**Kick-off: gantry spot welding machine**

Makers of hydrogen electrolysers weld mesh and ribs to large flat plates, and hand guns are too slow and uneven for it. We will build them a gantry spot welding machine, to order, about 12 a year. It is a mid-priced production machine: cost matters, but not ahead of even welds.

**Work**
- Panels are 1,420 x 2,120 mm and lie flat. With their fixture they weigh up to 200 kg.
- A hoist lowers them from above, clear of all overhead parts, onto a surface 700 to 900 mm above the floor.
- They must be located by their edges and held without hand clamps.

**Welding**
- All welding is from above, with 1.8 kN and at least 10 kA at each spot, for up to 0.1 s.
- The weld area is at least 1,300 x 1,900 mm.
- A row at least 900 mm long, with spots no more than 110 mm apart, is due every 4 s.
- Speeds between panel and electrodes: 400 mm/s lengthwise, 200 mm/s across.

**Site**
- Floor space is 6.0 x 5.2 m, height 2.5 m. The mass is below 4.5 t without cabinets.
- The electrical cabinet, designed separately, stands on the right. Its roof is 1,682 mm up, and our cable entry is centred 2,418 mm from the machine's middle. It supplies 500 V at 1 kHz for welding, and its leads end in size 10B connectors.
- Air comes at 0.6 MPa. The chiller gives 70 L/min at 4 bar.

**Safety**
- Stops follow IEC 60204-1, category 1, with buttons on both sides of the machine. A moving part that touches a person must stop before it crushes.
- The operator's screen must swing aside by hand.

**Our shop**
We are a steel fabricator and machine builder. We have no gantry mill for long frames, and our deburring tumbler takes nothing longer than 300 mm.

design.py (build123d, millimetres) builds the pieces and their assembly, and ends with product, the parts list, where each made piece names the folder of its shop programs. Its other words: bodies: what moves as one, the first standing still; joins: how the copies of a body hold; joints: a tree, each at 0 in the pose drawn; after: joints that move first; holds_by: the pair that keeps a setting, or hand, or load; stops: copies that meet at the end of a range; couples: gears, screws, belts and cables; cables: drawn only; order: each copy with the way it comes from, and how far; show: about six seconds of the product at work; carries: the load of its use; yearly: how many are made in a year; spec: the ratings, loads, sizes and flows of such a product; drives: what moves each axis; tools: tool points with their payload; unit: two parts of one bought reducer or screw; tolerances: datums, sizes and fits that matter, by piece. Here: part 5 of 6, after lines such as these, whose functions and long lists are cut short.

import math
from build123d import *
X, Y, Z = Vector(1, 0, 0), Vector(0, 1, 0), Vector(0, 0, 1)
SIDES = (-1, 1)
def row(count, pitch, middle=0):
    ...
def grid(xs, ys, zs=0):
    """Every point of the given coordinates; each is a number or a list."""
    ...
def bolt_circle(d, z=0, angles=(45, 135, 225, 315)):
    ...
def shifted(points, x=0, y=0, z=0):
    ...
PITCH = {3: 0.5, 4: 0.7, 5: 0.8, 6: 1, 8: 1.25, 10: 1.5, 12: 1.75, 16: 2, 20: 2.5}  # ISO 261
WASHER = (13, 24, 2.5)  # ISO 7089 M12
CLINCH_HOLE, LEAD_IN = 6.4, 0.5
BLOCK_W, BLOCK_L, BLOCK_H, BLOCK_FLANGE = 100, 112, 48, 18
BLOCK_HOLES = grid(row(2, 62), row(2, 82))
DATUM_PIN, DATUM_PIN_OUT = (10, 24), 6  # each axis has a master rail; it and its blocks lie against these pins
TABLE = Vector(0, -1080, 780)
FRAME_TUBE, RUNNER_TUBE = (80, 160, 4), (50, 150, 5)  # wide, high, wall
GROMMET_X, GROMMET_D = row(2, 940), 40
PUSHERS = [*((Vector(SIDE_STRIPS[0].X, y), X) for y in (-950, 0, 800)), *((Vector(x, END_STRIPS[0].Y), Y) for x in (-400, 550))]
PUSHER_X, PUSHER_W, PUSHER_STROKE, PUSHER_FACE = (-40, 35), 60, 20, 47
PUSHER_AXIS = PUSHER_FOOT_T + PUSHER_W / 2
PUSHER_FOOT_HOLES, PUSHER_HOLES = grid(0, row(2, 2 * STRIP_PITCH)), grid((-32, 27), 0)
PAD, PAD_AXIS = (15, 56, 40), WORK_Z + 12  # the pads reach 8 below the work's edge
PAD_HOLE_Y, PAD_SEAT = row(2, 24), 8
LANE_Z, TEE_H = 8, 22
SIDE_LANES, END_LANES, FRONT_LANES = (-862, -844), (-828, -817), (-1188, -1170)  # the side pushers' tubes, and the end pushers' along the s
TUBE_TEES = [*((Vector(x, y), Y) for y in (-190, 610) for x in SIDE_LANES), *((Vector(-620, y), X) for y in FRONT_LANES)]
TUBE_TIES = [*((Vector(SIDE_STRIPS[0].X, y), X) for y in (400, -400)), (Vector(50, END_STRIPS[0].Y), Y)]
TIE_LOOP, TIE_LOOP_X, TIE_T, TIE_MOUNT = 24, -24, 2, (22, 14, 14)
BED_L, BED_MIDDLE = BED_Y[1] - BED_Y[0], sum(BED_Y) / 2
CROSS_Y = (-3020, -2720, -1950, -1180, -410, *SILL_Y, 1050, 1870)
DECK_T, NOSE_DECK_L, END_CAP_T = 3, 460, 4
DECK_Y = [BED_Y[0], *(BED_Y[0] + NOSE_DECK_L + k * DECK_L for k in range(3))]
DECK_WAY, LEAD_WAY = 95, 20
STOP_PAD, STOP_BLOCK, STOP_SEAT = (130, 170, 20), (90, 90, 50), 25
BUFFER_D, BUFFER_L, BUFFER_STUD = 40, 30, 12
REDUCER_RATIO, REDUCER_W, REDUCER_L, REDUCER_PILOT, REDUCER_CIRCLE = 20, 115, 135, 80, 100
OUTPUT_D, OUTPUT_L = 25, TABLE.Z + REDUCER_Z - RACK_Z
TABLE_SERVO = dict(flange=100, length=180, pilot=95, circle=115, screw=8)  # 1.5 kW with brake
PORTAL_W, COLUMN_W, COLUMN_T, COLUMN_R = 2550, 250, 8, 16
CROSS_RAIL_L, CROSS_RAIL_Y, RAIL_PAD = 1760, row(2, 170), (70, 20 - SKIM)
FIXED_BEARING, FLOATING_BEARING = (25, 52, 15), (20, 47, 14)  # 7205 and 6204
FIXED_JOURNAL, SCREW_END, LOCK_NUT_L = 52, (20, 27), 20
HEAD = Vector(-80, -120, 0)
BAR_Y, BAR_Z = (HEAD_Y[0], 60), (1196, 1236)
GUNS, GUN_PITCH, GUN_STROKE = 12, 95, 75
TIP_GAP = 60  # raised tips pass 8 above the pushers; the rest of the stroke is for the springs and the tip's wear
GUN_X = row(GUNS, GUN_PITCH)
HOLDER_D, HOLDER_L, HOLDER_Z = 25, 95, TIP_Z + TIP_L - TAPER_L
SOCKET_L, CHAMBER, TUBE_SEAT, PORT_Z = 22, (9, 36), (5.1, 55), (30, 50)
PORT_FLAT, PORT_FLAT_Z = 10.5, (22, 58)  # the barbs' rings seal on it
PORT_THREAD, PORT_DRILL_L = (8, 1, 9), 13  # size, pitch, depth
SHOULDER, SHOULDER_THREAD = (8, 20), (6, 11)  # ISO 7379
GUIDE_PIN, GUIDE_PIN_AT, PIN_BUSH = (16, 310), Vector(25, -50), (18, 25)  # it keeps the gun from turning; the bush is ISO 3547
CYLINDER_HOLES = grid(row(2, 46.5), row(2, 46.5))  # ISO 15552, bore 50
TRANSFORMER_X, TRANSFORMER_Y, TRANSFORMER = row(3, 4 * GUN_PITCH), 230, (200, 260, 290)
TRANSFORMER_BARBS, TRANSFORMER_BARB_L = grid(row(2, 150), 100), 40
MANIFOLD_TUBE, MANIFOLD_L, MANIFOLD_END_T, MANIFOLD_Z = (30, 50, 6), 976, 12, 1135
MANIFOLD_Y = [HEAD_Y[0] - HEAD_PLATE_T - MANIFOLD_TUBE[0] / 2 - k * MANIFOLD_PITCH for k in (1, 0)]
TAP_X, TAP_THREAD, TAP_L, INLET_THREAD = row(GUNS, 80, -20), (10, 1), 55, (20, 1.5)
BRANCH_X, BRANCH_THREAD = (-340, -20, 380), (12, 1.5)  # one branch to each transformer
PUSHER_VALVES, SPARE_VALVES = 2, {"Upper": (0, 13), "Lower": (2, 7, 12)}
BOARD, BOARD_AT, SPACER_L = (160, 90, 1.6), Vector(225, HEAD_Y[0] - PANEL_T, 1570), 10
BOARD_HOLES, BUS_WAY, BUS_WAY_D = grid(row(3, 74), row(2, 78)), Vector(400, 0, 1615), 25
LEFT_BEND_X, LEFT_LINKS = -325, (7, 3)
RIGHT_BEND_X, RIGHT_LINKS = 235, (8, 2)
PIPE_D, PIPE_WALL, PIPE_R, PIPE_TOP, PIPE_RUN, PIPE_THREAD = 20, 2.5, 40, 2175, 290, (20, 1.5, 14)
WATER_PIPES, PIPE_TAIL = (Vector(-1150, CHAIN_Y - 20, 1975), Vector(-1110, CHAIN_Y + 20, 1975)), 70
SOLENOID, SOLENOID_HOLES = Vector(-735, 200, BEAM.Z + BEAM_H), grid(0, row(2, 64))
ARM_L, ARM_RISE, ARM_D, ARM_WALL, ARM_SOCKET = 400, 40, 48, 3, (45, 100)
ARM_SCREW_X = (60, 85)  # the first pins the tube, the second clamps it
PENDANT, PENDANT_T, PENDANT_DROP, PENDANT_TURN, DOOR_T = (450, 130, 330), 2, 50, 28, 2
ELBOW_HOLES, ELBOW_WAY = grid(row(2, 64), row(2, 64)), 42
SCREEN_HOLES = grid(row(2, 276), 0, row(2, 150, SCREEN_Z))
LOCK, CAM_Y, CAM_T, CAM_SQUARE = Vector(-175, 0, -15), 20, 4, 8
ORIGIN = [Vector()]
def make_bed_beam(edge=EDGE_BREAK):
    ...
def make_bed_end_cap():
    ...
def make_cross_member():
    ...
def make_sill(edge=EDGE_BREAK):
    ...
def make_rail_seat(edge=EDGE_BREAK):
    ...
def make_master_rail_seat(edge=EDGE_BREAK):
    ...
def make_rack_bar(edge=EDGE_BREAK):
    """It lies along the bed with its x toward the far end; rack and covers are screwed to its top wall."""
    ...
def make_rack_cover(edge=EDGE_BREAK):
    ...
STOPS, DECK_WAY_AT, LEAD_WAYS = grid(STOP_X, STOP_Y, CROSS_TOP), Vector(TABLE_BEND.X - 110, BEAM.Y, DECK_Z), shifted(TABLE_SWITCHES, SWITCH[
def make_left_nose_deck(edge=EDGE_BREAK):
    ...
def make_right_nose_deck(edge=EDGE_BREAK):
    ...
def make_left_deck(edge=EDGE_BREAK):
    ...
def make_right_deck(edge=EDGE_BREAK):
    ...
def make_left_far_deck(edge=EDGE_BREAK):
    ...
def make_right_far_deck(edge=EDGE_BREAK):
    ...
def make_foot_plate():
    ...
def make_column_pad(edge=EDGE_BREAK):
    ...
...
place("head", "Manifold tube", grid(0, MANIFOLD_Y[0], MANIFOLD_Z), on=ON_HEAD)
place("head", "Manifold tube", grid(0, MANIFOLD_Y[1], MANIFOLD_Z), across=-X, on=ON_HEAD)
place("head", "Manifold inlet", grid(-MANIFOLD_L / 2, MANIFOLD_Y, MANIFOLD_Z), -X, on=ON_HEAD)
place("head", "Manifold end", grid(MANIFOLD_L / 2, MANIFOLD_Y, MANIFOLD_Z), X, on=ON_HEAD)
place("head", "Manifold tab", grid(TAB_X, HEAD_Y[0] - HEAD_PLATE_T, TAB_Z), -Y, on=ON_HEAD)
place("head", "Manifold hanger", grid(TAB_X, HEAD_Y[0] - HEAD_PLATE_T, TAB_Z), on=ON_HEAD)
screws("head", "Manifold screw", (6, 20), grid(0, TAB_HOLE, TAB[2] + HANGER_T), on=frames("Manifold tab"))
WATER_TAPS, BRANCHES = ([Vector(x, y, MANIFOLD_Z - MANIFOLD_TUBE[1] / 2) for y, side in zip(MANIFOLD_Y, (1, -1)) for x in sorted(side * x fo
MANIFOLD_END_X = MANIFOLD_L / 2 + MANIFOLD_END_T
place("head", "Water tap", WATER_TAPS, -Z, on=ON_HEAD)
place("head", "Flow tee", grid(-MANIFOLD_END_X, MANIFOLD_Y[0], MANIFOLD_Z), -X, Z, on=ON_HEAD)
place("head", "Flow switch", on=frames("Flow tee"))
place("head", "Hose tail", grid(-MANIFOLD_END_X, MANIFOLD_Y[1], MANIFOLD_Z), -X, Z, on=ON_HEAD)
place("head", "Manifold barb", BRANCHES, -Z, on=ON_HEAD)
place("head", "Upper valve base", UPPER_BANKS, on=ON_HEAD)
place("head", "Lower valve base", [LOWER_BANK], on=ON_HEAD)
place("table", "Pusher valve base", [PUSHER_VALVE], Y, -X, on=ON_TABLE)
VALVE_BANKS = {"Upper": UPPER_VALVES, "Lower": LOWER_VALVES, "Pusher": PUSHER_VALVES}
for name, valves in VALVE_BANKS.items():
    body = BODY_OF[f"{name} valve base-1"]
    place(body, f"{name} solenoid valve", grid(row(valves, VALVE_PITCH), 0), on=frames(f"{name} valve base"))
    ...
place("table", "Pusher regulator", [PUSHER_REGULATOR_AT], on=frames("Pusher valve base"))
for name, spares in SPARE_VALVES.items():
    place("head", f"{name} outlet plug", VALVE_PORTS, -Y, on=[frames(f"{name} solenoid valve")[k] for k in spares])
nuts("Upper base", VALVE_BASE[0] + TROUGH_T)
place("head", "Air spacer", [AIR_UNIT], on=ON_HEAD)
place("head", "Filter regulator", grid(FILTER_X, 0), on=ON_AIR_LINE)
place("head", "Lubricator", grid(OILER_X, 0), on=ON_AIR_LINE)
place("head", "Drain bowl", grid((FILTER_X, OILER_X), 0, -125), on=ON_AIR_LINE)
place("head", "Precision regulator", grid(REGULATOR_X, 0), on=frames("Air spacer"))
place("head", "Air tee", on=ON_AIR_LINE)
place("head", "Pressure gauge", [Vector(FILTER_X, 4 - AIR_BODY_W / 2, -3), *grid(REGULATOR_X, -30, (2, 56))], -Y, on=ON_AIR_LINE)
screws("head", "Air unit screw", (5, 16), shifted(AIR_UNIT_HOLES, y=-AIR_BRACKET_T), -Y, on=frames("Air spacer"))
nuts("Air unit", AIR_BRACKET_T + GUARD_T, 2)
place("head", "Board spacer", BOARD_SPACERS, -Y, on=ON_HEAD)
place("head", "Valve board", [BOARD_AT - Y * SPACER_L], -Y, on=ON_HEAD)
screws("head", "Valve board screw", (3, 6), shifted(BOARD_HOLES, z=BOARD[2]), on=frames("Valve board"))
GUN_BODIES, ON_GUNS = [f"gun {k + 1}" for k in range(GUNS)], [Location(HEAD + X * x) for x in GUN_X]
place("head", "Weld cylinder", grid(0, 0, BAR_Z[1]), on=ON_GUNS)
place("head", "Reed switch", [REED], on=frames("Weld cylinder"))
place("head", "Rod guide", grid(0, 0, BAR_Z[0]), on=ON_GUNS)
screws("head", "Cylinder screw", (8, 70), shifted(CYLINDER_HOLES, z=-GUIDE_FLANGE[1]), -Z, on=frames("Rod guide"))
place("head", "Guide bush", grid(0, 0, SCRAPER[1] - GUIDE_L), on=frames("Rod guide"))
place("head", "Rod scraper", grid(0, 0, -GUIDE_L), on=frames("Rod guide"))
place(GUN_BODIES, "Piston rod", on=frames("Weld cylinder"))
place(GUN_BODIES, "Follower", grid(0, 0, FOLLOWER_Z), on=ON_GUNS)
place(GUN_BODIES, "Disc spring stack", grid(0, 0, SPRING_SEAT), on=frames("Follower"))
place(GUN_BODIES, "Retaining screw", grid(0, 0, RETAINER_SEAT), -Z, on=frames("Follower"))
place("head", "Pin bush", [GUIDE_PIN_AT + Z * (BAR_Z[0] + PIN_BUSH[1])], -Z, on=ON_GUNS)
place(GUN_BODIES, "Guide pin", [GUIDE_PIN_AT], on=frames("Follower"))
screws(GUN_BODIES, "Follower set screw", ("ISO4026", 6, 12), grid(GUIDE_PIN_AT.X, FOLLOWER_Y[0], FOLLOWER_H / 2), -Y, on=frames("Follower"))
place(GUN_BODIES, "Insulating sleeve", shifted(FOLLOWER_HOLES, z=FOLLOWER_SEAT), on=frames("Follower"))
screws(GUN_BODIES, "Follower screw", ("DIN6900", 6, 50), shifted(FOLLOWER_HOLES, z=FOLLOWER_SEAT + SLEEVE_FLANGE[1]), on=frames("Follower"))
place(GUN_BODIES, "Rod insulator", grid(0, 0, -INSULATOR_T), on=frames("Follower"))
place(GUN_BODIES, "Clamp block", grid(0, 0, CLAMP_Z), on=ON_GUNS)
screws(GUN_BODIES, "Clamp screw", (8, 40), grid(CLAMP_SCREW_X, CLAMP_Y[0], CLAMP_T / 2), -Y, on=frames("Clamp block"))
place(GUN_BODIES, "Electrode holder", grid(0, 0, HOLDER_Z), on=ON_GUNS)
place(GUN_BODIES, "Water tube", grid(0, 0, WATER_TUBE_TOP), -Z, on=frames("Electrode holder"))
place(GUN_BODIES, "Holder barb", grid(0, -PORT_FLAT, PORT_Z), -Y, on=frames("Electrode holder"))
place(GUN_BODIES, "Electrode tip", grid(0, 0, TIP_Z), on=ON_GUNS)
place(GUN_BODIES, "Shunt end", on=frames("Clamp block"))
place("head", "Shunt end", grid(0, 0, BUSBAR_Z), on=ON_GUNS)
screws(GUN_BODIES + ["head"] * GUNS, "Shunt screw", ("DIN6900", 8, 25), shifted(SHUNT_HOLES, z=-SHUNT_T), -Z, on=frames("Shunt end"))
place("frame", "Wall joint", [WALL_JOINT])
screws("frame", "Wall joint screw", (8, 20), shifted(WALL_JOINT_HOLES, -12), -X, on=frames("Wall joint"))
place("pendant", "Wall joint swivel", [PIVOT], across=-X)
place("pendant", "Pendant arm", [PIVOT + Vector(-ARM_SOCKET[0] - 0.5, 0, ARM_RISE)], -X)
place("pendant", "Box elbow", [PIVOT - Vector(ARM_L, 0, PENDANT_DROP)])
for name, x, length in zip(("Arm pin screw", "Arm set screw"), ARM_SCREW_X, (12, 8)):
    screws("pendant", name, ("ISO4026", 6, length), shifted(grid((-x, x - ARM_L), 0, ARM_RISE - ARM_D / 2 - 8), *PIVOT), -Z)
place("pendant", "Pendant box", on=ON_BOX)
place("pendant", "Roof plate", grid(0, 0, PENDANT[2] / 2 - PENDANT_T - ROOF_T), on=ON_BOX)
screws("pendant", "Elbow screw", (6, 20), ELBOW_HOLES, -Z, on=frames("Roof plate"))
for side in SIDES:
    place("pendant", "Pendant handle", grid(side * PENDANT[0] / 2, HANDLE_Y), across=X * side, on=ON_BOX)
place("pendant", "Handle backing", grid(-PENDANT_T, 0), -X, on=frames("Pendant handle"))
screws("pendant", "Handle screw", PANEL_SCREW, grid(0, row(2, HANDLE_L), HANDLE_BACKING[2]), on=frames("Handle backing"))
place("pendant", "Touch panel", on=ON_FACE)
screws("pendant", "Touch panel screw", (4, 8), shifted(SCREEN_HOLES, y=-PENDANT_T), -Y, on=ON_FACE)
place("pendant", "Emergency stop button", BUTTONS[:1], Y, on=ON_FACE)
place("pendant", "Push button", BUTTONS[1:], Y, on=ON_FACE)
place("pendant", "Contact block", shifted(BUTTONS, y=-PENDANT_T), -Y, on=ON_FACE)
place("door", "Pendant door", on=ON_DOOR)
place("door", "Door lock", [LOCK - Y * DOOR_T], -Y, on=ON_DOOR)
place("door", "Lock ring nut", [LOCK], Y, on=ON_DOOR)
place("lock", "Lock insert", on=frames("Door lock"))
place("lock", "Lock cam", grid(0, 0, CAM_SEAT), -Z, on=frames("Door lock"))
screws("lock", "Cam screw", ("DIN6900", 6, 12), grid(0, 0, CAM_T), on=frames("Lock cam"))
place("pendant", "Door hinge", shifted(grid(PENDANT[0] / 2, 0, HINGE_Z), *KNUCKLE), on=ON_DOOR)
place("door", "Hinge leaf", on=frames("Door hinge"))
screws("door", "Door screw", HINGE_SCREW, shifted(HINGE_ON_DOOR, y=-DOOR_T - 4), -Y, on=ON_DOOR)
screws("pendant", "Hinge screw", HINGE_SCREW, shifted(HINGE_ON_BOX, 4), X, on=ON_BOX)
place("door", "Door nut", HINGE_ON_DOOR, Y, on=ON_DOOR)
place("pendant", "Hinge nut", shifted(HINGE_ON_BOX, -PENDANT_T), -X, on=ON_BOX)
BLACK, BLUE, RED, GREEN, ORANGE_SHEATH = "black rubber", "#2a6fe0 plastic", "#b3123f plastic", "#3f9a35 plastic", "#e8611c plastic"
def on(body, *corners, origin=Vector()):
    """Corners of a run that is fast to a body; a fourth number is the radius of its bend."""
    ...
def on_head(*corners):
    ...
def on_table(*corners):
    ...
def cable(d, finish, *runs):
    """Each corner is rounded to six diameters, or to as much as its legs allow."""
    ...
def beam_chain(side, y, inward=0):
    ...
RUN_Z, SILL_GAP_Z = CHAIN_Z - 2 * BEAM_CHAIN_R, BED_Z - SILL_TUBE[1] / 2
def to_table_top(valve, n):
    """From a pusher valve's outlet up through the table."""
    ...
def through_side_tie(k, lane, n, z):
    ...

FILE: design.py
for n, finish in enumerate((BLUE, BLACK)):  # the first valve works the end pushers, the second the side pushers
    side_x, end_x, front, tie = SIDE_LANES[n], END_LANES[n], FRONT_LANES[n], TUBE_TIES[2][0] + Vector(0, TIE_LOOP_X + 12 * n - 6, LANE_Z)
    mouths = [[(fitting * Pos(Z=FITTING_L + out)).position - TABLE for out in (50, 0)] for fitting in frames("Pusher fitting")[n::2]]
    cable(10, finish, on_table(*to_table_top(0, n), (end_x, 930, LANE_Z), *(p for k in (0, 1) for p in through_side_tie(k, end_x, n, LANE_Z)), (end_x, front, LANE_Z, 120),
                               (-300, front, LANE_Z, 300), tie - X * 30, tie + X * 30, (300, front, LANE_Z, 200), *mouths[4]))
    cable(10, finish, on_table(*to_table_top(1, n), (side_x, 930, LANE_Z), *(p for k in (0, 1) for p in through_side_tie(k, side_x, n, LANE_Z + 11)), (side_x, mouths[0][0].Y, PUSHER_AXIS), *mouths[0]))
    for (tee, _), mouth in zip(TUBE_TEES[n::2], mouths[1:]):
        branch = tee + Z * (LANE_Z + TEE_H)
        cable(10, finish, on_table(branch, branch + Z * 45, *mouth))

# ---- Water, 57 L/min at 4 bar: the taps set each gun to 3, and each transformer's own branch takes 7. The flow switch lies in the return.
# The main hoses are crimped; the others are push-lock hoses, which grip their tails without clips
for pipe, y, tail, x, turn in zip(WATER_PIPES, MANIFOLD_Y, (FLOW_TEE_L, HOSE_TAIL_L), (-745, -700), (1290, 1310)):
    inlet, lane = Vector(-MANIFOLD_END_X - tail, y, MANIFOLD_Z), pipe.Y - HEAD.Y
    lead_in = [inlet - X * 115] if tail == FLOW_TEE_L else [(-690, -232, 1175), inlet - X * 35]
    cable(22, BLACK, on("frame", pipe + X * (PIPE_TAIL + PIPE_END_L)), beam_chain(-1, pipe.Y), on_head((-550, lane, RUN_Z), (x, lane, 1020 - x), (x, lane, turn), *lead_in, inlet))
for k, (gun, x) in enumerate(zip(GUN_BODIES, GUN_X)):
    for n, finish in enumerate((RED, BLACK)):
        tap, barb = WATER_TAPS[n * GUNS + k] - Z * TAP_L, Vector(x, -PORT_FLAT - BARB_L, HOLDER_Z + PORT_Z[n])
        swing, low = tap.X + (110 if k % 2 == 0 else -140), (910 if k < 6 else 870) + 15 * (k % 2)
        cable(12, finish, on_head(tap, *grid((tap.X, swing), tap.Y, low), (swing, tap.Y + 15, 1040)), on(gun, barb - Y * 70, barb, origin=HEAD))
for port, barb, lane in zip(sorted(BRANCHES, key=lambda p: p.X), at_busbars(TRANSFORMER_BARBS[1:]), at_busbars([X * GUN_PITCH])):  # between two guns to a transformer
    end = barb + Vector(0, TRANSFORMER_Y, BAR_Z[1] - TRANSFORMER_BARB_L)
    cable(14, BLACK, on_head(port - Z * BARB_L, (port.X, port.Y, 1020), *grid(lane.X, (-110, end.Y), 1065), end))
TAILS = shifted(BALL_VALVES, y=BALL_VALVE_L)
VALVE_ENDS = shifted(grid(row(2, 140), 0, 20), *SOLENOID)
cable(22, BLACK, on("frame", TAILS[1], TAILS[1] + Y * 200, VALVE_ENDS[0] - X * 90, VALVE_ENDS[0]))
for k, start in enumerate(([TAILS[0], TAILS[0] + Y * 200], [TAILS[2], TAILS[2] + Y * 230], [VALVE_ENDS[1], VALVE_ENDS[1] + X * 110, VALVE_ENDS[1] + Vector(110, 220, 0)])):
    x = -PORTAL_W / 2 - 95 + 26 * k
    cable(22, BLACK, on("frame", *start, (-1250, 350 + 25 * k, 2040), (x + 10, 200, 2020), (x, 110, 1800, 400), (x, 110, 750, 600), (x - 50, 110, 480)))


# ======== Pieces


def made(material, finish, *names, folder=None):
    return {name: {"folder": folder or name.lower().replace(" ", "_"), "material": material, "finish": finish} for name in names}


def bought(what, finish, grams, *threads, **more):
    return {"bought": what, "finish": finish, "grams": grams, **({"threads": sum(threads, [])} if threads else {}), **more}


def thread(points, size, depth, way=Z, male=False):
    d, pitch = size[:2] if isinstance(size, tuple) else (size, PITCH[size])
    return [{"male": male, "d": d, "pitch": pitch, "from": list(p), "to": list(p + way * depth)} for p in points]


def stud(size, length):
    return thread(ORIGIN, size, length, -Z, True)


# Screws that turn, are hammered by the guns, or ride an axis with a short grip
LOCKED = ("Pinion screw", "Pinion guard screw", "Table chain screw", "Work board screw", "Pusher screw", "Pusher pad screw", "Locator pad screw", "Switch dog screw", "Trough screw",
          "Valve panel screw", "Back cover screw", "Guard screw", "Chain run screw", "Cylinder screw", "Follower set screw", "Tube tie screw", "Arm pin screw", "Arm set screw")


def bought_screw(name, standard, d, length):
    if standard == "DIN6900":
        return bought(f"socket cap screw M{d} x {length} with captive spring lock washer, DIN 6900", "zinc steel", round(d * d * (length + 3 * d) / 160), stud(d, length - 0.2 * d))
    return {"bought": f"{standard} M{d}x{length}" + " with thread lock" * (name in LOCKED)}


STEEL, SHEET, ALUMINIUM, STAINLESS = "mild steel S235", "steel DC01", "aluminium 6061-T6", "stainless steel 304"
LAMINATE = "phenolic laminate"
ORANGE, LIGHT_GREY, GREY, IVORY = "#e0480f paint", "#c2c4c6 paint", "#8b8d91 paint", "#dedbd0 paint"
TABLE_GUIDE, CROSS_GUIDE = (f"profile rail guide size 35, {length} long, with flanged ball blocks" for length in ("2 x 2560", CROSS_RAIL_L))
TABLE_MOTOR = "AC servo motor 1.5 kW 4.8 N m 3000 rpm with absolute encoder and 8 N m spring-applied brake 24 V"
CROSS_MOTOR = "AC servo motor 750 W 2.4 N m 3000 rpm with absolute encoder"
REDUCER, BALL_SCREW = "planetary reducer size 115, 20:1, input with clamp hub, long output shaft in taper roller bearings", "ball screw 32 x 5 with flanged nut, ends machined"
CYLINDER = "tandem air cylinder, 2 pistons, bore 50 x 75, rod extended to a tapped end, cushioned, NBR seals, with reed switch"
PUSHER, AIR_SERVICE = "guided compact air cylinder, bore 50 x 20", "air service unit G3/4 with pressure switch 24 V"
TABLE_CARRIER, BALL_VALVE = "cable chain 35 x 84, R106, with end brackets and strain-relief combs", "ball valve DN15, stainless, with hose tail"
WATER_VALVE, FLOW_SWITCH = "solenoid water valve DN15, 24 V 10 W", "flow switch DN15, 24 V, with hose tail"
VALVE_UNITS = {bank: f"{valves}-station manifold with solenoid valves 5/2, G1/4, 24 V 1 W, " + ("spare outlets plugged" if bank in SPARE_VALVES else "and inlet regulator") for bank, valves in VALVE_BANKS.items()}
DOOR_HINGE, DOOR_LOCK = "corner hinge 44 for enclosures, with stop at 100 degrees", "quarter-turn lock 22 with wave spring and stops"
WALL_HINGE = "wall joint for a 48 support arm, torque hinge with friction brake and stops"
STOP_STATION = "emergency stop station with two break contacts, 24 V 3 A"

PIECES = {
    **made(STEEL, LIGHT_GREY, "Bed beam", "Bed end cap", "Cross member", "Sill", "Rail seat", "Master rail seat", "Rack bar", *dict(DECKS), "Foot plate", "Column pad", "Stop pad"),
    **made(STEEL, LIGHT_GREY, "Table top", "Table side tube", "Table end tube", "Table rib", "Drive spine", "Chain pad", "Roof plate"),
    **made(SHEET, "#2e2f31 paint", "Pinion guard", "Guard skirt"),
    **made(STEEL, "#2e2f31 paint", "Runner", "Block pad", "Master block pad", "Striker"),
    **made(STEEL, "steel", "Side strip", "End strip", "Short strip", "Rail pad", "Master rail pad"),
    **made(STEEL, ORANGE, "Column front", "Left column back", "Right column back", "Column foot", "Column cap", "Gusset", "Beam bottom", "Beam top", "Front web", "Rear web", "Beam rib", "Beam end", "Motor pad", "Bearing pad", "Chain bracket"),
    **made(STEEL, "zinc steel", "Stop block", "Handle backing"),
    **made(STEEL, "zinc steel", "Cross stop", "Head striker", folder="cross_stop"),
    **made(STEEL, "blackened steel", "Fixed housing", "Floating housing", "Drive post", "Drive plate", "Pinion washer", "Switch dog"),
    **made(STEEL, GREY, "Carriage plate", "Valve panel", "Chain trough", "Duct stay", "Lid strap", "Connector plate", "Power plate"),
    **made(SHEET, GREY, "Duct", "Duct lid", "Drop leg", "Leg wall", "Back cover"),
    **made(SHEET, LIGHT_GREY, "Rack cover", "Pendant box", "Pendant door"),
    **made(SHEET, ORANGE, "Screw hood"),
    **made("alloy steel 42CrMo4", "blackened steel", "Pinion"),
    **made(ALUMINIUM, "aluminium", "Pusher foot", "Locator", "Motor mount", "Bearing cap", "Nut bracket", "Cheek", "Gun bar", "Transformer shelf", "Head plate", "Rod guide", "Follower"),
    **made(STAINLESS, "#e6e7e6 paint", "Manifold tube", "Manifold inlet", "Manifold end", "Manifold tab", "Manifold hanger"),
    **made("aluminium 6063-T6", "aluminium", "Switch channel", "Pendant arm"),
    **made(STAINLESS, "stainless steel", "Left guard", "Right guard", "Water pipe", "Air pipe", "Pipe bracket", "Pipe ear", "Pendant handle"),
    **made(LAMINATE, "#f3f2ee plastic", "Narrow board", "Wide board"),
    **made(LAMINATE, "#9fc7a4 plastic", "Rod insulator", "Insulating sleeve"),
    **made(LAMINATE, "#9fc7a4 plastic", "Pusher pad", "Locator pad", folder="edge_pad"),
    **made("copper", "copper", "Busbar", "Clamp block", "Electrode holder", "Water tube"),
    **made("phosphor bronze", "bronze", "Guide bush"),
    **made("FR4", "green plastic", "Valve board"),
    **{name: bought_screw(name, *size) for name, size in SCREWS.items()},
    "Retaining screw": bought("shoulder screw ISO 7379 8 x 20, M6, with thread lock", "blackened steel", 15, thread(grid(0, 0, -SHOULDER[1]), *SHOULDER_THREAD, -Z, True)),
    **dict.fromkeys(("Rack dowel", "Housing dowel"), {"bought": "ISO2338 8x28"}),
    **dict.fromkeys(("Column dowel", "Beam dowel"), {"bought": "ISO2338 16x40"}),
    **dict.fromkeys(("Table rail pin", "Cross rail pin", "Table block pin", "Cross block pin"), {"bought": "ISO2338 {}x{}".format(*DATUM_PIN)}),
    **dict.fromkeys(("Floating bearing inner ring", "Floating bearing outer ring"), {"bought": "BEARING 6204"}),

    **{name: {"bought": f"ISO4032 M{d}"} for name, d in {**NUTS, "Foot nut": 20}.items()},
    **dict.fromkeys(("Door nut", "Hinge nut"), {"bought": "CLINCH M5"}),
    "Earth lug": bought("ring terminal 16 mm2 for M8, earth", "copper", 14),
    "Post washer": {"bought": "ISO7089 M12"},
    "Pinion key": bought("parallel key DIN 6885 A 8 x 7 x 40", "steel", 17),
    "Circlip": bought("circlip DIN 471 20 x 1.2", "blackened steel", 2),
    "Fixed bearing inner ring": bought("angular contact ball bearing 7205 B, 25 x 52 x 15, sealed", "steel", 50),
    "Fixed bearing outer ring": bought("angular contact ball bearing 7205 B, 25 x 52 x 15, sealed", "steel", 85),
    "Bearing lock nut": bought("precision lock nut M25 x 1.5", "blackened steel", 90, thread(ORIGIN, (25, 1.5), LOCK_NUT_L)),
    "Levelling foot": bought("levelling foot M20, pad 110", "zinc steel", 1700, thread(grid(0, 0, FOOT_STUD[0]), 20, FOOT_STUD[1] - FOOT_STUD[0], male=True)),
    "Table rail": bought(TABLE_GUIDE, "steel", 16100),
    "Table guide block": bought(TABLE_GUIDE, "steel", 1560, thread(shifted(BLOCK_HOLES, z=BLOCK_H), 10, BLOCK_FLANGE, -Z)),
    "Cross rail": bought(CROSS_GUIDE, "steel", 11100),
    "Cross guide block": bought(CROSS_GUIDE, "steel", 1560, thread(shifted(BLOCK_HOLES, z=BLOCK_H), 10, BLOCK_FLANGE, -Z)),
    "Rack": bought("hardened and ground gear rack, module 2, 24 x 24, 470 teeth", "steel", 11860),
    **dict.fromkeys(("Table buffer", "Cross buffer"), bought("polyurethane buffer 40 x 30 with M10 stud", "black rubber", 65, stud(10, BUFFER_STUD), material="TPU")),
    **dict.fromkeys(("Table switch", "Cross switch"), bought("inductive proximity switch 24 V, 8 mm range", "black plastic", 30)),
    "Table servo stator": bought(TABLE_MOTOR, "black paint", 4400),
    "Table servo rotor": bought(TABLE_MOTOR, "steel", 1600),
    "Cross servo stator": bought(CROSS_MOTOR, "black paint", 2000),
    "Cross servo rotor": bought(CROSS_MOTOR, "steel", 1000),
    "Reducer housing": bought(REDUCER, "black paint", 4800, thread(bolt_circle(REDUCER_CIRCLE), 10, 24), thread(bolt_circle(TABLE_SERVO["circle"], REDUCER_L), 8, 20, -Z)),
    "Reducer input": bought(REDUCER, "steel", 350),
    "Reducer output": bought(REDUCER, "steel", 2100, thread(grid(0, 0, LEAD_IN - OUTPUT_L), 10, 28)),
    "Ball screw": bought(BALL_SCREW, "steel", 5500, thread(grid(0, 0, 2 - 2 * FIXED_BEARING[2]), (25, 1.5), FIXED_JOURNAL + 2 - 2 * FIXED_BEARING[2], -Z, True)),
    "Ball nut": bought(BALL_SCREW, "steel", 650),
    "Bellows coupling": bought("bellows coupling 56, clamp hubs 19 and 20", "aluminium", 300),
    "Table chain": bought(TABLE_CARRIER, "black plastic", 3000),
    "Table chain anchor": bought(TABLE_CARRIER, "black plastic", 500),
    **{f"{side} {part}": bought(f"cable chain 56 x 84, R150, {sum(links) + 6} links, with end brackets and strain-relief combs, {side.lower()}", finish, grams)
       for side, links in (("Left", LEFT_LINKS), ("Right", RIGHT_LINKS))
       for part, finish, grams in (("chain", "black plastic", 1800), ("chain run", "black plastic", 500), ("chain pin", "#f2d21b plastic", 2))},
    "Weld cylinder": bought(CYLINDER, "aluminium", 1750, thread(CYLINDER_HOLES, 8, 22)),
    "Piston rod": bought(CYLINDER, "chrome", 1300, thread(grid(0, 0, ROD_END), SHOULDER_THREAD[0], 15)),
    "Reed switch": bought(CYLINDER, "black plastic", 5),
    "Rod scraper": bought("rod scraper 20 x 28 x 5, steel-cased NBR", "black rubber", 5, material="rubber NBR"),
    "Guide pin": bought("hardened and ground shaft 16 h6 x 310, chrome-plated, ends chamfered", "chrome", 490),
    "Pin bush": bought("PTFE-lined wrapped plain bush ISO 3547, 16 x 18 x 25", "bronze", 10),
    "Electrode tip": bought("spot welding electrode ISO 5184, 16 x 45, CuCr1Zr, chrome-plated but for face and taper", "chrome", 45),
    "Disc spring stack": bought("stack of 10 disc springs DIN 2093 18 x 8.2 x 1, nested in pairs", "blackened steel", 16),
    "Shunt end": bought("flexible copper shunt 600 mm2, three ropes between pressed ends", "copper", 360, material="copper"),
    "Weld transformer": bought("MFDC welding transformer-rectifier 60 kVA, 500 V to 9 V, water-cooled, with thermal cut-out and current coil", "#2f5f8f paint", 42000, thread(terminal_holes(), 10, 20)),
    "Busbar stand-off": bought("stand-off insulator 30 x 46, M8", "#a03020 plastic", 80, stud(8, 14), thread(grid(0, 0, STAND_OFF_L), 8, 18, -Z)),
    "Board spacer": bought("hexagon spacer M3 x 10, male-female", "brass", 2, stud(3, 6), thread(grid(0, 0, SPACER_L), 3, 7, -Z)),
    "Holder barb": bought("hose barb M8 x 1 for 7 bore, with captive sealing ring", "brass", 7, stud(PORT_THREAD, 5)),
    "Manifold barb": bought("hose barb M12 x 1.5 for 10 bore, with captive sealing ring", "brass", 17, stud(BRANCH_THREAD, 6)),
    "Pusher fitting": bought("push-in fitting M8 x 1 for 10 tube", "white plastic", 10, stud(PORT_THREAD, 5)),
    "Tube tee": bought("push-in tee for 10 tube", "white plastic", 14),
    "Tube tie": bought("cable tie with screw eye for M8", "black plastic", 2),
    **{f"{name} tie mount": bought("cable tie mount with M6 insert", "black plastic", 6, thread(ORIGIN, 6, 9)) for name in ("Leg", "Panel", "Plate")},
    "Water tap": bought("mini ball valve M10 x 1 with hose barb", "brass", 70, stud(TAP_THREAD, 6)),
    "Hose tail": bought("hose tail M20 x 1.5 with sealing ring and ferrule", "stainless steel", 110, stud(INLET_THREAD, 10)),
    "Pipe hose tail": bought("hose tail with female thread M20 x 1.5 and ferrule", "stainless steel", 100, thread(grid(0, 0, 2), PIPE_THREAD, PIPE_THREAD[2], -Z)),
    "Flow tee": bought(FLOW_SWITCH, "stainless steel", 400, stud(INLET_THREAD, 10)),
    "Flow switch": bought(FLOW_SWITCH, "black plastic", 90),
    **{f"{bank} {part}": bought(VALVE_UNITS[bank], finish, grams)
       for bank, valves in VALVE_BANKS.items()
       for part, finish, grams in (("valve base", "aluminium", 90 * valves), ("solenoid valve", IVORY, 130), ("valve coil", "black plastic", 90), ("silencer", "brass", 15))},
    "Pusher regulator": bought(VALVE_UNITS["Pusher"], IVORY, 140),
    **{f"{bank} outlet plug": bought(VALVE_UNITS[bank], "black plastic", 1) for bank in SPARE_VALVES},
    "Air spacer": bought(AIR_SERVICE, "aluminium", 450),
    "Filter regulator": bought(AIR_SERVICE, IVORY, 1300),
    "Lubricator": bought(AIR_SERVICE, IVORY, 950),
    "Drain bowl": bought(AIR_SERVICE, "clear", 70),
    "Precision regulator": bought(AIR_SERVICE, "#b4afa2 paint", 900),
    "Air tee": bought(AIR_SERVICE, "stainless steel", 350),
    "Pressure gauge": bought(AIR_SERVICE, "white plastic", 60),
    "Pusher cylinder": bought(PUSHER, "aluminium", 450, thread(shifted(PUSHER_HOLES, z=-PUSHER_W / 2), 6, 17),
                              *(thread(shifted(PUSHER_HOLES, y=side * PUSHER_W / 2), PORT_THREAD, PORT_THREAD[2], Y * -side) for side in SIDES)),
    "Pusher rod": bought(PUSHER, "aluminium", 290, thread(grid(PUSHER_FACE, PAD_HOLE_Y, PAD_AXIS - PUSHER_AXIS), 5, 10, -X)),
    "Safety edge": bought("safety edge 30 x 70 on aluminium rail, overtravel 45, 8k2", "black rubber", 2300),
    "Stop station": bought(STOP_STATION, "#f2d21b plastic", 150),
    "Stop station button": bought(STOP_STATION, "red plastic", 35),
    **{name: bought(f"grommet for a {d} hole", "black rubber", d // 5, material="rubber")
       for name, d in (("Grommet", GROMMET_D), ("Web grommet", GROMMET_D), ("Deck grommet", DECK_WAY), ("Lead grommet", LEAD_WAY), ("Panel grommet", BUS_WAY_D))},
    "Edge trim": bought("grommet strip for 2 sheet, 370 long", "black rubber", 10, material="rubber"),
    "Card holder": bought("card holder A4 with magnet strips", "#2b2f86 plastic", 140),
    "Card": bought("card holder A4 with magnet strips", "white plastic", 40),
    "Cabinet socket": bought("heavy-duty bulkhead connector, size 10B, keyed, with inserts to 690 V 70 A", GREY, 160),
    "Ball valve": bought(BALL_VALVE, "stainless steel", 350, thread(ORIGIN, PIPE_THREAD, PIPE_THREAD[2] + 2, Y)),
    "Ball valve lever": bought(BALL_VALVE, "#46589a plastic", 35),
    "Strainer": bought("angle strainer DN15, stainless, with hose tail", "stainless steel", 420, thread(grid(0, 0, -3), PIPE_THREAD, PIPE_THREAD[2] + 1)),
    "Water valve": bought(WATER_VALVE, "brass", 600),
    "Water valve coil": bought(WATER_VALVE, "black plastic", 350),
    "Wall joint": bought(WALL_HINGE, LIGHT_GREY, 1100),
    "Wall joint swivel": bought(WALL_HINGE, LIGHT_GREY, 800, thread(grid(ARM_SCREW_X, 0, ARM_RISE - ELBOW_W / 2), 6, 7)),
    "Box elbow": bought("elbow coupling for a 48 support arm", LIGHT_GREY, 1200, thread(grid(ARM_SCREW_X, 0, ARM_RISE + PENDANT_DROP - ELBOW_W / 2), 6, 7),
                        thread([p.rotate(Axis.Z, PENDANT_TURN) for p in ELBOW_HOLES], 6, 12)),
    "Touch panel": bought("touch panel 10 inch, 24 V 10 W", "black plastic", 1100, thread(SCREEN_HOLES, 4, 8, Y)),
    "Emergency stop button": bought("emergency stop button 22", "red plastic", 35, stud((22, 1), 16)),
    "Push button": bought("push button 22", "green plastic", 18, stud((22, 1), 16)),
    "Contact block": bought("two-pole contact block with ring nut, 24 V 3 A", "black plastic", 40, thread(ORIGIN, (22, 1), 17)),
    "Door lock": bought(DOOR_LOCK, "chrome", 35, stud((22, 1), 16)),
    "Lock insert": bought(DOOR_LOCK, "chrome", 35, thread(grid(0, 0, CAM_SEAT - CAM_T + 0.5), 6, 14)),
    "Lock ring nut": bought("nut M22 x 1 for a quarter-turn lock", "zinc steel", 12, thread(ORIGIN, (22, 1), 6)),
    "Lock cam": bought("cam for a quarter-turn lock, square 8", "zinc steel", 38),
    **dict.fromkeys(("Door hinge", "Hinge leaf"), bought(DOOR_HINGE, LIGHT_GREY, 40)),
}


# ======== Joins and order of assembly


def every(*names):
    """The copies of these pieces; a name with a number, or a group's, stands for itself."""
    return [copy for name in names for copy in ([f"{name}-{k + 1}" for k in range(len(PLACES[name]))] if name in PLACES else [name])]


def share(name, k, count):
    """The k-th of count equal shares of a piece's copies."""
    each = len(PLACES[name]) // count
    return every(name)[k * each:(k + 1) * each]


def joined(name, to, how):
    """Each copy with its own copy of the other piece."""
    many, few = every(name), every(to)
    return [[copy, few[k * len(few) // len(many)], how] for k, copy in enumerate(many)]


def welded(name, *to):
    """Each copy with every copy of the others; MAG in steel, TIG in stainless."""
    return [[a, b, "weld"] for a in every(name) for b in every(*to)]


def cross_members(near, far):
    return [copy for copy, y in zip(every("Cross member"), CROSS_Y) if near <= y <= far]


JOINS = [
    *welded("Cross member", "Bed beam", "Rack bar"), *welded("Sill", "Bed beam", "Column pad"),
    *(join for name in ("Bed end cap", "Foot plate") for join in joined(name, "Bed beam", "weld")), *welded("Master rail seat", "Bed beam-1"), *welded("Rail seat", "Bed beam-2"),

    *(join for name, k in DECKS for join in welded(name, f"Bed beam-{1 + name.startswith('Right')}", *cross_members(*DECK_Y[k:k + 2]))),
    *(join for pad, stop in zip(every("Stop pad"), STOPS) for join in welded(pad, *cross_members(*row(2, STOP_PAD[1], stop.Y)))),
    *welded("Table top", "Side strip", "End strip", "Short strip", "Table side tube", "Table end tube", "Table rib"),
    *welded("Table side tube", "Table end tube", "Table rib"), *welded("Runner", "Table rib"), *welded("Master block pad", "Runner-1"), *welded("Block pad", "Runner-2"),
    *welded("Table end tube-1", "Striker", "Drive spine"), *welded("Table rib-1", "Striker", "Drive spine", "Chain pad"),
    *(join for k, back in enumerate(("Left column back", "Right column back"), 1) for join in welded(back, f"Column front-{k}", f"Column foot-{k}", f"Column cap-{k}", *share("Gusset", 2 * k - 2, 4))),
    *(join for k in (1, 2) for join in welded(f"Column front-{k}", f"Column foot-{k}", f"Column cap-{k}", *share("Gusset", 2 * k - 1, 4))),
    *joined("Gusset", "Column foot", "weld"),
    *welded("Beam bottom", "Front web", "Rear web", "Beam rib", "Beam end", "Rail pad", "Master rail pad"), *welded("Beam top", "Front web", "Rear web"), *welded("Front web", "Motor pad", "Bearing pad"),
    *welded("Duct", "Duct stay", "Leg wall", "Lid strap"), *welded("Drop leg", "Leg wall", "Connector plate", "Power plate"),
    *([ear, pipe, "weld"] for ear, pipe in zip(every("Pipe ear"), every("Water pipe", "Air pipe"))),
    *joined("Manifold inlet", "Manifold tube", "weld"), *joined("Manifold end", "Manifold tube", "weld"),
    *welded("Manifold tube-1", "Manifold hanger"), *welded("Manifold tube-2", "Manifold tab"), *welded("Roof plate", "Pendant box"),
    *joined("Rack dowel", "Rack", "press"), *joined("Column dowel", "Column pad", "press"), *joined("Beam dowel", "Column cap", "press"),
    *([dowel, pad, "press"] for k, pad in enumerate(every("Motor pad", "Motor pad", "Bearing pad")) for dowel in share("Housing dowel", k, 3)),
    *joined("Table rail pin", "Master rail seat", "press"), *joined("Table block pin", "Master block pad", "press"),
    *joined("Cross rail pin", "Master rail pad", "press"), *joined("Cross block pin", "Carriage plate", "press"),
    *joined("Fixed bearing inner ring", "Ball screw", "press"), *joined("Floating bearing inner ring", "Ball screw", "press"),
    *joined("Bellows coupling", "Ball screw", "clamp"), *joined("Bellows coupling", "Cross servo rotor", "clamp"), *joined("Reducer input", "Table servo rotor", "clamp"),
    *joined("Circlip", "Ball screw", "snap"), *joined("Grommet", "Table end tube", "snap"), ["Card holder-1", "Column front-2", "magnet"],
    *joined("Deck grommet", "Left far deck", "snap"), *([grommet, panel, "snap"] for grommet, panel in zip(every("Lead grommet"), every("Right nose deck", "Right nose deck", "Right far deck"))),
    *joined("Panel grommet", "Valve panel", "snap"), *joined("Edge trim", "Duct", "snap"), *joined("Web grommet", "Front web", "snap"),
    *joined("Door nut", "Pendant door", "press"), *joined("Hinge nut", "Pendant box", "press"),
    *joined("Guide bush", "Rod guide", "press"), *joined("Rod scraper", "Rod guide", "press"), *joined("Pin bush", "Gun bar", "press"),
    *joined("Clamp block", "Electrode holder", "clamp"), *joined("Water tube", "Electrode holder", "solder"),
    *joined("Electrode tip", "Electrode holder", "press"),  # a self-holding taper that the weld force seats
]


def put(*names, way=Z, travel=60):
    return {"put": every(*names), "from": list(way), "travel": travel}


def each(*names, **how):
    return [put(copy, **how) for copy in every(*names)]


def fit(*names):
    """Screws, pins and fittings, each along its own axis."""
    steps = {}
    for copy in every(*names):
        name, k = copy.rsplit("-", 1)
        way = tuple(round(v, 6) for v in Plane(PLACES[name][int(k) - 1]).z_dir)
        steps.setdefault((name, way), []).append(copy)
    return [put(*some, way=way, travel=SCREWS[name][2] + 30 if name in SCREWS else 45) for (name, way), some in steps.items()]


def group(name, *steps):
    return {"group": name, "steps": list(steps)}


def pusher_steps(k):
    def of(name):
        return share(name, k, len(PUSHERS))

    return [group(PUSHER_BODIES[k], put(*of("Pusher cylinder"), *of("Pusher rod")), put(*of("Pusher foot"), way=-Z), *fit(*of("Pusher screw"), *of("Pusher fitting"), *of("Pusher pad"), *of("Pusher pad screw"))),
            put("@" + PUSHER_BODIES[k])]


def gun_steps(k):
    def of(*names):
        return [copy for name in names for copy in share(name, k, GUNS)]

    guide, holder, clamp = (f"{name} {k + 1}" for name in ("guide", "holder", "clamp"))
    return [group(guide, put(*of("Rod guide")), *each(*of("Guide bush", "Rod scraper"), way=-Z)), put("@" + guide, way=-Z, travel=200), *fit(*of("Cylinder screw")),
            put(*of("Disc spring stack"), way=-Z), put(*of("Follower"), way=-Z), put(*of("Guide pin"), way=-Z, travel=GUIDE_PIN[1] + 10), *fit(*of("Retaining screw", "Follower set screw", "Insulating sleeve")),
            group(holder, put(*of("Electrode holder")), *each(*of("Water tube", "Electrode tip"), way=-Z), *fit(*of("Holder barb"))),
            group(clamp, put(*of("Clamp block")), put("@" + holder, way=-Z), *fit(*of("Clamp screw"))),
            put(*of("Rod insulator"), way=-Z), put("@" + clamp, way=-Z), *fit(*of("Follower screw"))]


def bank_steps(bank, way, *more):
    count, parts = len(PLACES[f"{bank} valve base"]), ("valve base", "solenoid valve", "valve coil", "silencer", *more)
    return [*(put(*(copy for part in parts for copy in share(f"{bank} {part}", k, count)), way=way, travel=200) for k in range(count)), *fit(f"{bank} base screw")]


def manifold_steps(k, name, tab, *inlet):
    """Each tube gets its fittings on the bench, where they are free to turn."""
    def of(*names):
        return [copy for name in names for copy in share(name, k, 2)]

    return [group(name, put(*of("Manifold tube")), put(*of("Manifold inlet"), way=-X), put(*of("Manifold end"), way=X), put(tab), *fit(*of("Water tap", "Manifold barb")), put(*inlet, way=-X)),
            put("@" + name, way=-Y)]


def pipe_steps(k, pipe, end):
    return [group(f"pipe {k}", put(pipe), put(f"Pipe ear-{k}", way=Y), end, put(f"Ball valve-{k}", f"Ball valve lever-{k}", way=Y)), put(f"@pipe {k}", way=-Y, travel=450)]


BOX_X, BOX_Y = (way.rotate(Axis.Z, PENDANT_TURN) for way in (X, Y))
ORDER = [
    # Bed
    put("Sill"), put("Bed beam"), put("Cross member", travel=200), put("Foot plate", way=-Z), put("Column pad"), put("Rail seat", "Master rail seat"), put("Rack bar"),
    put(*every("Bed end cap")[::2], way=-Y), put(*every("Bed end cap")[1::2], way=Y),
    put("Stop pad"), put(*dict(DECKS)),
    put("Levelling foot", way=-Z, travel=80), put("Foot nut"),
    *fit("Table rail pin"), *each("Table rail"), *fit("Table rail screw"), put("Table guide block", way=Y, travel=4100),
    put("Rack"), *fit("Rack screw", "Rack dowel"), put("Stop block"), *fit("Stop block screw", "Table buffer"),
    put("Table switch"), *fit("Table switch screw", "Deck grommet", "Lead grommet"), put("Table chain", "Table chain anchor"), *fit("Anchor screw", "Anchor nut", "Earth lug-1", "Earth stud-1"),
    # Table
    group("table drive", put("Reducer housing", "Reducer input", "Reducer output"),
          put("Drive plate", way=-Z, travel=90), *fit("Reducer screw"), put("Pinion key", way=X, travel=10), put("Pinion", way=-Z), *fit("Pinion washer", "Pinion screw"),
          put("Drive post"), *fit("Drive plate screw"), put("Pinion guard", way=X, travel=120), put("Guard skirt", way=-X), *fit("Pinion guard screw")),
    group("table", put("Table top"), put("Side strip", "End strip", "Short strip"), put("Table side tube", way=-Z), put("Table end tube", way=-Z, travel=170), put("Table rib", way=-Z, travel=170),
          put("Runner", "Striker", "Drive spine", "Chain pad", way=-Z), put("Block pad", "Master block pad", way=-Z), *fit("Table block pin"),
          *bank_steps("Pusher", -Z, "regulator"), *fit("Earth lug-2", "Earth stud-2")),
    put("@table", travel=300), *fit("Table block screw", "Table chain screw"),
    {"put": ["@table drive"], "path": [[10, 0, 0], [0, 0, -3], [0, -600, 0]]}, put("Post washer", travel=220), put("Post screw", travel=220),
    put("Table servo stator", "Table servo rotor", travel=250), *fit("Table servo screw"),
    {"put": every("Rack cover"), "path": [[-30, 0, 0], [0, -3500, 0]]}, *fit("Rack cover screw"),
    put("Narrow board", "Wide board"), *fit("Work board screw"),
    *(step for k in range(len(PUSHERS)) for step in pusher_steps(k)), *fit("Pusher foot screw", "Tube tee", "Tube tie", "Tube tie screw"),
    put("Locator"), put("Locator pad"), *fit("Locator screw", "Locator pad screw", "Grommet"),
    put("Safety edge-1", way=-Y), put("Safety edge-2", way=Y), *fit("Safety edge screw"),
    # Portal
    *(step for k, side in enumerate(("Left", "Right")) for step in (
        group(f"{side} column", put(f"Column foot-{k + 1}"), put(f"Column front-{k + 1}"), put(f"{side} column back", way=Y), put(f"Column cap-{k + 1}"), put(*share("Gusset", k, 2), travel=1600)),
        put(f"@{side} column"))),
    *fit("Column bolt", "Column dowel"),
    group("beam", put("Beam bottom"), put("Beam rib", "Beam end"), put("Front web", way=-Y), put("Rear web", way=Y), put("Beam top"), put("Rail pad", "Master rail pad", way=-Z), put("Motor pad", "Bearing pad", way=-Y),
          *fit("Cross rail pin", "Web grommet"), put("Cross rail", "Cross stop", way=-Z), *fit("Cross rail screw", "Cross stop screw", "Cross buffer"), put("Cross guide block", way=X, travel=1600)),
    put("@beam"), put("Beam bolt", "Beam dowel", travel=380),
    # Head
    group("head", put("Gun bar"), *fit("Pin bush"), put("Weld cylinder", "Piston rod", "Reed switch", travel=240), put("Cheek", travel=290), *fit("Gun bar screw"),
          *(step for k in range(GUNS) for step in gun_steps(k)),
          group("carriage", put("Carriage plate"), put("Nut bracket", "Head striker", "Switch dog"), *fit("Nut bracket screw", "Head striker screw", "Switch dog screw", "Cross block pin")),
          put("@carriage"), *fit("Cheek screw")),
    {"put": ["@head"], "path": [[0, 0, -45], [0, -900, 0]]}, *fit("Cross block screw"),
    group("power pack", put("Transformer shelf"), put("Weld transformer", travel=100), *fit("Transformer screw", "Busbar stand-off"), put("Busbar", way=-Z), *fit("Terminal screw", "Stand-off screw")),
    put("@power pack", way=Y, travel=500), *fit("Shelf screw"), put("Shunt end", way=-Z, travel=30), *fit("Shunt screw"),
    # Cross drive
    put("Fixed housing", way=-Y), *fit(*share("Housing screw", 1, 3)),
    put("Ball screw", "Ball nut", way=X, travel=520), *fit("Ball nut screw"),
    *(put(f"Fixed bearing inner ring-{k}", f"Fixed bearing outer ring-{k}", way=-X, travel=90) for k in (1, 2)),
    put("Bearing cap", way=-X), *fit("Bearing cap screw"), put("Bearing lock nut", way=-X), put("Bellows coupling", way=-X),
    put("Floating bearing inner ring", "Floating bearing outer ring", way=X), put("Circlip", way=X), put("Floating housing", way=X), put("Motor mount", way=-X),
    *fit(*share("Housing screw", 0, 3), *share("Housing screw", 2, 3), "Housing dowel"),  # the dowels go in once the screw is dialled in to the master rail
    put("Cross servo stator", "Cross servo rotor", way=-X), *fit("Cross servo screw"),
    put("Screw hood", "Switch channel", "Cross switch", way=-Y), *fit("Hood screw", "Switch channel screw", "Cross switch screw"),
    # Panels and services of the head
    *(group(f"{name} with mounts", put(sheet), *fit(f"{name} tie mount", f"{name} tie screw")) for name, sheet in (("Plate", "Head plate"), ("Panel", "Valve panel"))),
    put("@Plate with mounts", way=-Y), put("@Panel with mounts", way=-Y), put("Back cover", way=Y), put("Left guard", "Right guard", way=-Y), *fit("Head plate screw", "Valve panel screw", "Back cover screw", "Guard screw"),
    *fit("Panel grommet", "Earth lug-9", "Earth stud-9"), put("Chain trough", way=-Y, travel=200), *fit("Trough screw"),
    *manifold_steps(1, "supply manifold", "Manifold tab", "Hose tail"), *manifold_steps(0, "return manifold", "Manifold hanger", "Flow tee", "Flow switch"), *fit("Manifold screw"),
    *bank_steps("Upper", -Y, "outlet plug"), *fit("Upper base nut"), *bank_steps("Lower", -Y, "outlet plug"),
    put("Air spacer", "Filter regulator", "Lubricator", "Drain bowl", "Precision regulator", "Air tee", "Pressure gauge", way=-Y),
    *fit("Air unit screw", "Air unit nut", "Board spacer", "Valve board", "Valve board screw"),
    # Chains, duct and pipes
    put("Chain bracket", way=-Y), *fit("Chain bracket screw"),
    *(put(f"{side} chain", f"{side} chain run", f"{side} chain pin", travel=400) for side in ("Left", "Right")), *fit("Chain end screw", "Chain end nut", "Chain run screw", "Chain run nut"),
    group("duct", put("Connector plate"), put("Drop leg"), put("Power plate", way=X), put("Leg wall", way=-X), put("Duct", way=-X), put("Duct stay", way=Y), put("Lid strap"),
          *fit(*every("Earth lug")[2:8], *every("Earth stud")[2:8], "Leg tie mount", "Leg tie screw"),
          put(*share("Cabinet socket", 0, 2), way=X), put(*share("Cabinet socket", 1, 2), way=-Z), *fit("Socket screw", "Edge trim")),
    put("@duct", way=-Y), *fit("Duct stay screw"), put("Duct lid"), *fit("Lid screw"),
    group("pipes", put("Pipe bracket"), *pipe_steps(3, "Air pipe", put("Strainer", way=-Z)),
          *(step for k in (2, 1) for step in pipe_steps(k, f"Water pipe-{k}", put(f"Pipe hose tail-{k}", way=X))), *fit("Pipe ear screw")),
    put("@pipes", way=-Y, travel=200), *fit("Pipe bracket screw"),
    put("Water valve", "Water valve coil"), *fit("Water valve screw"), put("Card holder", "Card", way=-Y),
    put("Stop station", "Stop station button", way=Y), *fit("Stop station screw"),
    # Pendant
    put("Wall joint", "Wall joint swivel", way=-X), *fit("Wall joint screw"), put("Pendant arm", way=-X),
    group("door", put("Pendant door"), *fit("Door nut"), put("Door lock", "Lock insert", way=-BOX_Y), *fit("Lock ring nut", "Lock cam", "Cam screw"),
          put("Door hinge", "Hinge leaf", way=-BOX_Y), *fit("Door screw")),
    group("pendant", put("Pendant box"), put("Roof plate", way=-BOX_Y, travel=140), *fit("Hinge nut"), put("Box elbow"),
          put("Pendant handle-1", way=-BOX_X), put("Pendant handle-2", way=BOX_X), *fit("Elbow screw"),
          *({"put": [copy], "path": [list(BOX_X * -10 * side), list(BOX_Y * -140)]} for side, copy in zip(SIDES, every("Handle backing"))), *fit("Handle screw"),
          put("Touch panel", way=BOX_Y), *fit("Touch panel screw", "Emergency stop button", "Push button", "Contact block"),
          {"put": ["@door"], "path": [list(BOX_X * 6), list(BOX_Y * -60)]}, *fit("Hinge screw")),
    put("@pendant", way=-X), *fit("Arm pin screw", "Arm set screw"),
]

GUN_FORCE, PUSHER_FORCE = 1800, 900  # N at 0.5 MPa; the pushers' regulator is set lower for thin plates
# A row is welded in two strokes, odd guns and even guns: each transformer then feeds one pair, 190 apart, and its coil measures that pair's current
WELD_ROW = [{"move": dict.fromkeys(GUN_BODIES[k::2], down), "seconds": 0.45} for k in (0, 1) for down in (TIP_GAP, 0)]
# The end pushers seat the work before the side pushers pinch it
CLAMP_WORK = [{"move": {pusher: PUSHER_STROKE for pusher, (_, facing) in zip(PUSHER_BODIES, PUSHERS) if facing == way}, "seconds": 0.3} for way in (Y, X)]


def copies(name, piece):
    return [at * piece for at in PLACES[name]]


if __name__ == "__main__":
    assembly = Compound(children=[
        *copies("Bed beam", make_bed_beam()),  # Bed beam
        *copies("Bed end cap", make_bed_end_cap()),  # Bed end cap
        *copies("Cross member", make_cross_member()),  # Cross member
        *copies("Sill", make_sill()),  # Sill
        PLACES["Master rail seat"][0] * make_master_rail_seat(),  # Master rail seat-1
        PLACES["Rail seat"][0] * make_rail_seat(),  # Rail seat-1
        *copies("Table rail pin", make_dowel(*DATUM_PIN)),  # Table rail pin

        PLACES["Rack bar"][0] * make_rack_bar(),  # Rack bar-1
        PLACES["Left nose deck"][0] * make_left_nose_deck(),  # Left nose deck-1
        PLACES["Left deck"][0] * make_left_deck(),  # Left deck-1
        PLACES["Left far deck"][0] * make_left_far_deck(),  # Left far deck-1
        PLACES["Right nose deck"][0] * make_right_nose_deck(),  # Right nose deck-1
        PLACES["Right deck"][0] * make_right_deck(),  # Right deck-1
        PLACES["Right far deck"][0] * make_right_far_deck(),  # Right far deck-1
        PLACES["Deck grommet"][0] * make_grommet(DECK_WAY, DECK_T, DECK_WAY - 6),  # Deck grommet-1
        *copies("Lead grommet", make_grommet(LEAD_WAY, DECK_T, LEAD_WAY - 6)),  # Lead grommet
        *copies("Foot plate", make_foot_plate()),  # Foot plate
        *copies("Levelling foot", make_levelling_foot()),  # Levelling foot
        *copies("Foot nut", make_nut(20)),  # Foot nut
        *copies("Column pad", make_column_pad()),  # Column pad
        *copies("Earth lug", make_earth_lug()),  # Earth lug
        *copies("Earth stud", make_screw(*SCREWS["Earth stud"])),  # Earth stud
        *copies("Stop pad", make_stop_pad()),  # Stop pad
        *copies("Stop block", make_stop_block()),  # Stop block
        *copies("Stop block screw", make_screw(*SCREWS["Stop block screw"])),  # Stop block screw
        *copies("Table buffer", make_buffer()),  # Table buffer
        *copies("Table rail", make_rail(BED_L / 2)),  # Table rail
        *copies("Table rail screw", make_screw(*SCREWS["Table rail screw"])),  # Table rail screw
        PLACES["Rack"][0] * make_rack(),  # Rack-1
        *copies("Rack screw", make_screw(*SCREWS["Rack screw"])),  # Rack screw
        *copies("Rack dowel", make_dowel(8, 28)),  # Rack dowel
        *copies("Rack cover", make_rack_cover()),  # Rack cover
        *copies("Rack cover screw", make_screw(*SCREWS["Rack cover screw"])),  # Rack cover screw
        *copies("Table switch", make_proximity_switch()),  # Table switch
        *copies("Table switch screw", make_screw(*SCREWS["Table switch screw"])),  # Table switch screw
        PLACES["Table chain anchor"][0] * make_table_chain_anchor(),  # Table chain anchor-1
        *copies("Anchor screw", make_screw(*SCREWS["Anchor screw"])),  # Anchor screw
        *copies("Anchor nut", make_nut(6)),  # Anchor nut
        PLACES["Table top"][0] * make_table_top(),  # Table top-1
        *copies("Side strip", make_side_strip()),  # Side strip
        *copies("End strip", make_end_strip()),  # End strip
        PLACES["Short strip"][0] * make_short_strip(),  # Short strip-1
        *copies("Table side tube", make_table_side_tube()),  # Table side tube
        *copies("Table end tube", make_table_end_tube()),  # Table end tube
        *copies("Table rib", make_table_rib()),  # Table rib
        *copies("Runner", make_runner()),  # Runner
        *copies("Master block pad", make_master_block_pad()),  # Master block pad
        *copies("Table guide block", make_guide_block()),  # Table guide block
        *copies("Table block screw", make_screw(*SCREWS["Table block screw"])),  # Table block screw
        *copies("Block pad", make_block_pad()),  # Block pad
        *copies("Table block pin", make_dowel(*DATUM_PIN)),  # Table block pin
        *copies("Striker", make_striker()),  # Striker
        PLACES["Drive spine"][0] * make_drive_spine(),  # Drive spine-1
        *copies("Drive post", make_drive_post()),  # Drive post
        PLACES["Drive plate"][0] * make_drive_plate(),  # Drive plate-1
        *copies("Drive plate screw", make_screw(*SCREWS["Drive plate screw"])),  # Drive plate screw
        *copies("Post washer", make_ring(*WASHER)),  # Post washer
        *copies("Post screw", make_screw(*SCREWS["Post screw"])),  # Post screw
        PLACES["Pinion guard"][0] * make_pinion_guard(),  # Pinion guard-1
        PLACES["Guard skirt"][0] * make_guard_skirt(),  # Guard skirt-1
        *copies("Pinion guard screw", make_screw(*SCREWS["Pinion guard screw"])),  # Pinion guard screw
        PLACES["Reducer housing"][0] * make_reducer_housing(),  # Reducer housing-1
        *copies("Reducer screw", make_screw(*SCREWS["Reducer screw"])),  # Reducer screw
        PLACES["Table servo stator"][0] * make_servo_stator(**TABLE_SERVO),  # Table servo stator-1
        *copies("Table servo screw", make_screw(*SCREWS["Table servo screw"])),  # Table servo screw
        PLACES["Table servo rotor"][0] * make_servo_rotor(**TABLE_SERVO),  # Table servo rotor-1
        PLACES["Reducer input"][0] * make_reducer_input(),  # Reducer input-1
        PLACES["Reducer output"][0] * make_reducer_output(),  # Reducer output-1
        PLACES["Pinion key"][0] * make_key(),  # Pinion key-1
        PLACES["Pinion"][0] * make_pinion(),  # Pinion-1
        PLACES["Pinion washer"][0] * make_pinion_washer(),  # Pinion washer-1
        PLACES["Pinion screw"][0] * make_screw(*SCREWS["Pinion screw"]),  # Pinion screw-1
        PLACES["Table chain"][0] * make_table_chain(),  # Table chain-1
        PLACES["Chain pad"][0] * make_chain_pad(),  # Chain pad-1
        *copies("Table chain screw", make_screw(*SCREWS["Table chain screw"])),  # Table chain screw
        PLACES["Narrow board"][0] * make_narrow_board(),  # Narrow board-1
        PLACES["Wide board"][0] * make_wide_board(),  # Wide board-1
        *copies("Work board screw", make_screw(*SCREWS["Work board screw"])),  # Work board screw
        *copies("Safety edge", make_safety_edge()),  # Safety edge
        *copies("Safety edge screw", make_screw(*SCREWS["Safety edge screw"])),  # Safety edge screw
        *copies("Grommet", make_grommet(GROMMET_D, FRAME_TUBE[2], 18)),  # Grommet
        *copies("Pusher foot", make_pusher_foot()),  # Pusher foot
        *copies("Pusher fitting", make_push_in_fitting()),  # Pusher fitting
        *copies("Pusher cylinder", make_pusher_cylinder()),  # Pusher cylinder
        *copies("Pusher screw", make_screw(*SCREWS["Pusher screw"])),  # Pusher screw
        *copies("Pusher foot screw", make_screw(*SCREWS["Pusher foot screw"])),  # Pusher foot screw
        *copies("Pusher rod", make_pusher_rod()),  # Pusher rod
        *copies("Pusher pad", make_edge_pad()),  # Pusher pad
        *copies("Pusher pad screw", make_screw(*SCREWS["Pusher pad screw"])),  # Pusher pad screw
        *copies("Tube tee", make_tube_tee()),  # Tube tee
        *copies("Tube tie", make_tube_tie()),  # Tube tie
        *copies("Tube tie screw", make_screw(*SCREWS["Tube tie screw"])),  # Tube tie screw
        *copies("Locator", make_locator()),  # Locator
        *copies("Locator screw", make_screw(*SCREWS["Locator screw"])),  # Locator screw
        *copies("Locator pad", make_edge_pad()),  # Locator pad
        *copies("Locator pad screw", make_screw(*SCREWS["Locator pad screw"])),  # Locator pad screw
        *copies("Column front", make_column_front()),  # Column front
        PLACES["Left column back"][0] * make_left_column_back(),  # Left column back-1
        PLACES["Right column back"][0] * make_right_column_back(),  # Right column back-1
        *copies("Column foot", make_column_foot()),  # Column foot
        *copies("Column cap", make_column_cap()),  # Column cap
        *copies("Gusset", make_gusset()),  # Gusset
        *copies("Column bolt", make_screw(*SCREWS["Column bolt"])),  # Column bolt
        *copies("Column dowel", make_dowel(16, 40)),  # Column dowel
        PLACES["Beam bottom"][0] * make_beam_bottom(),  # Beam bottom-1
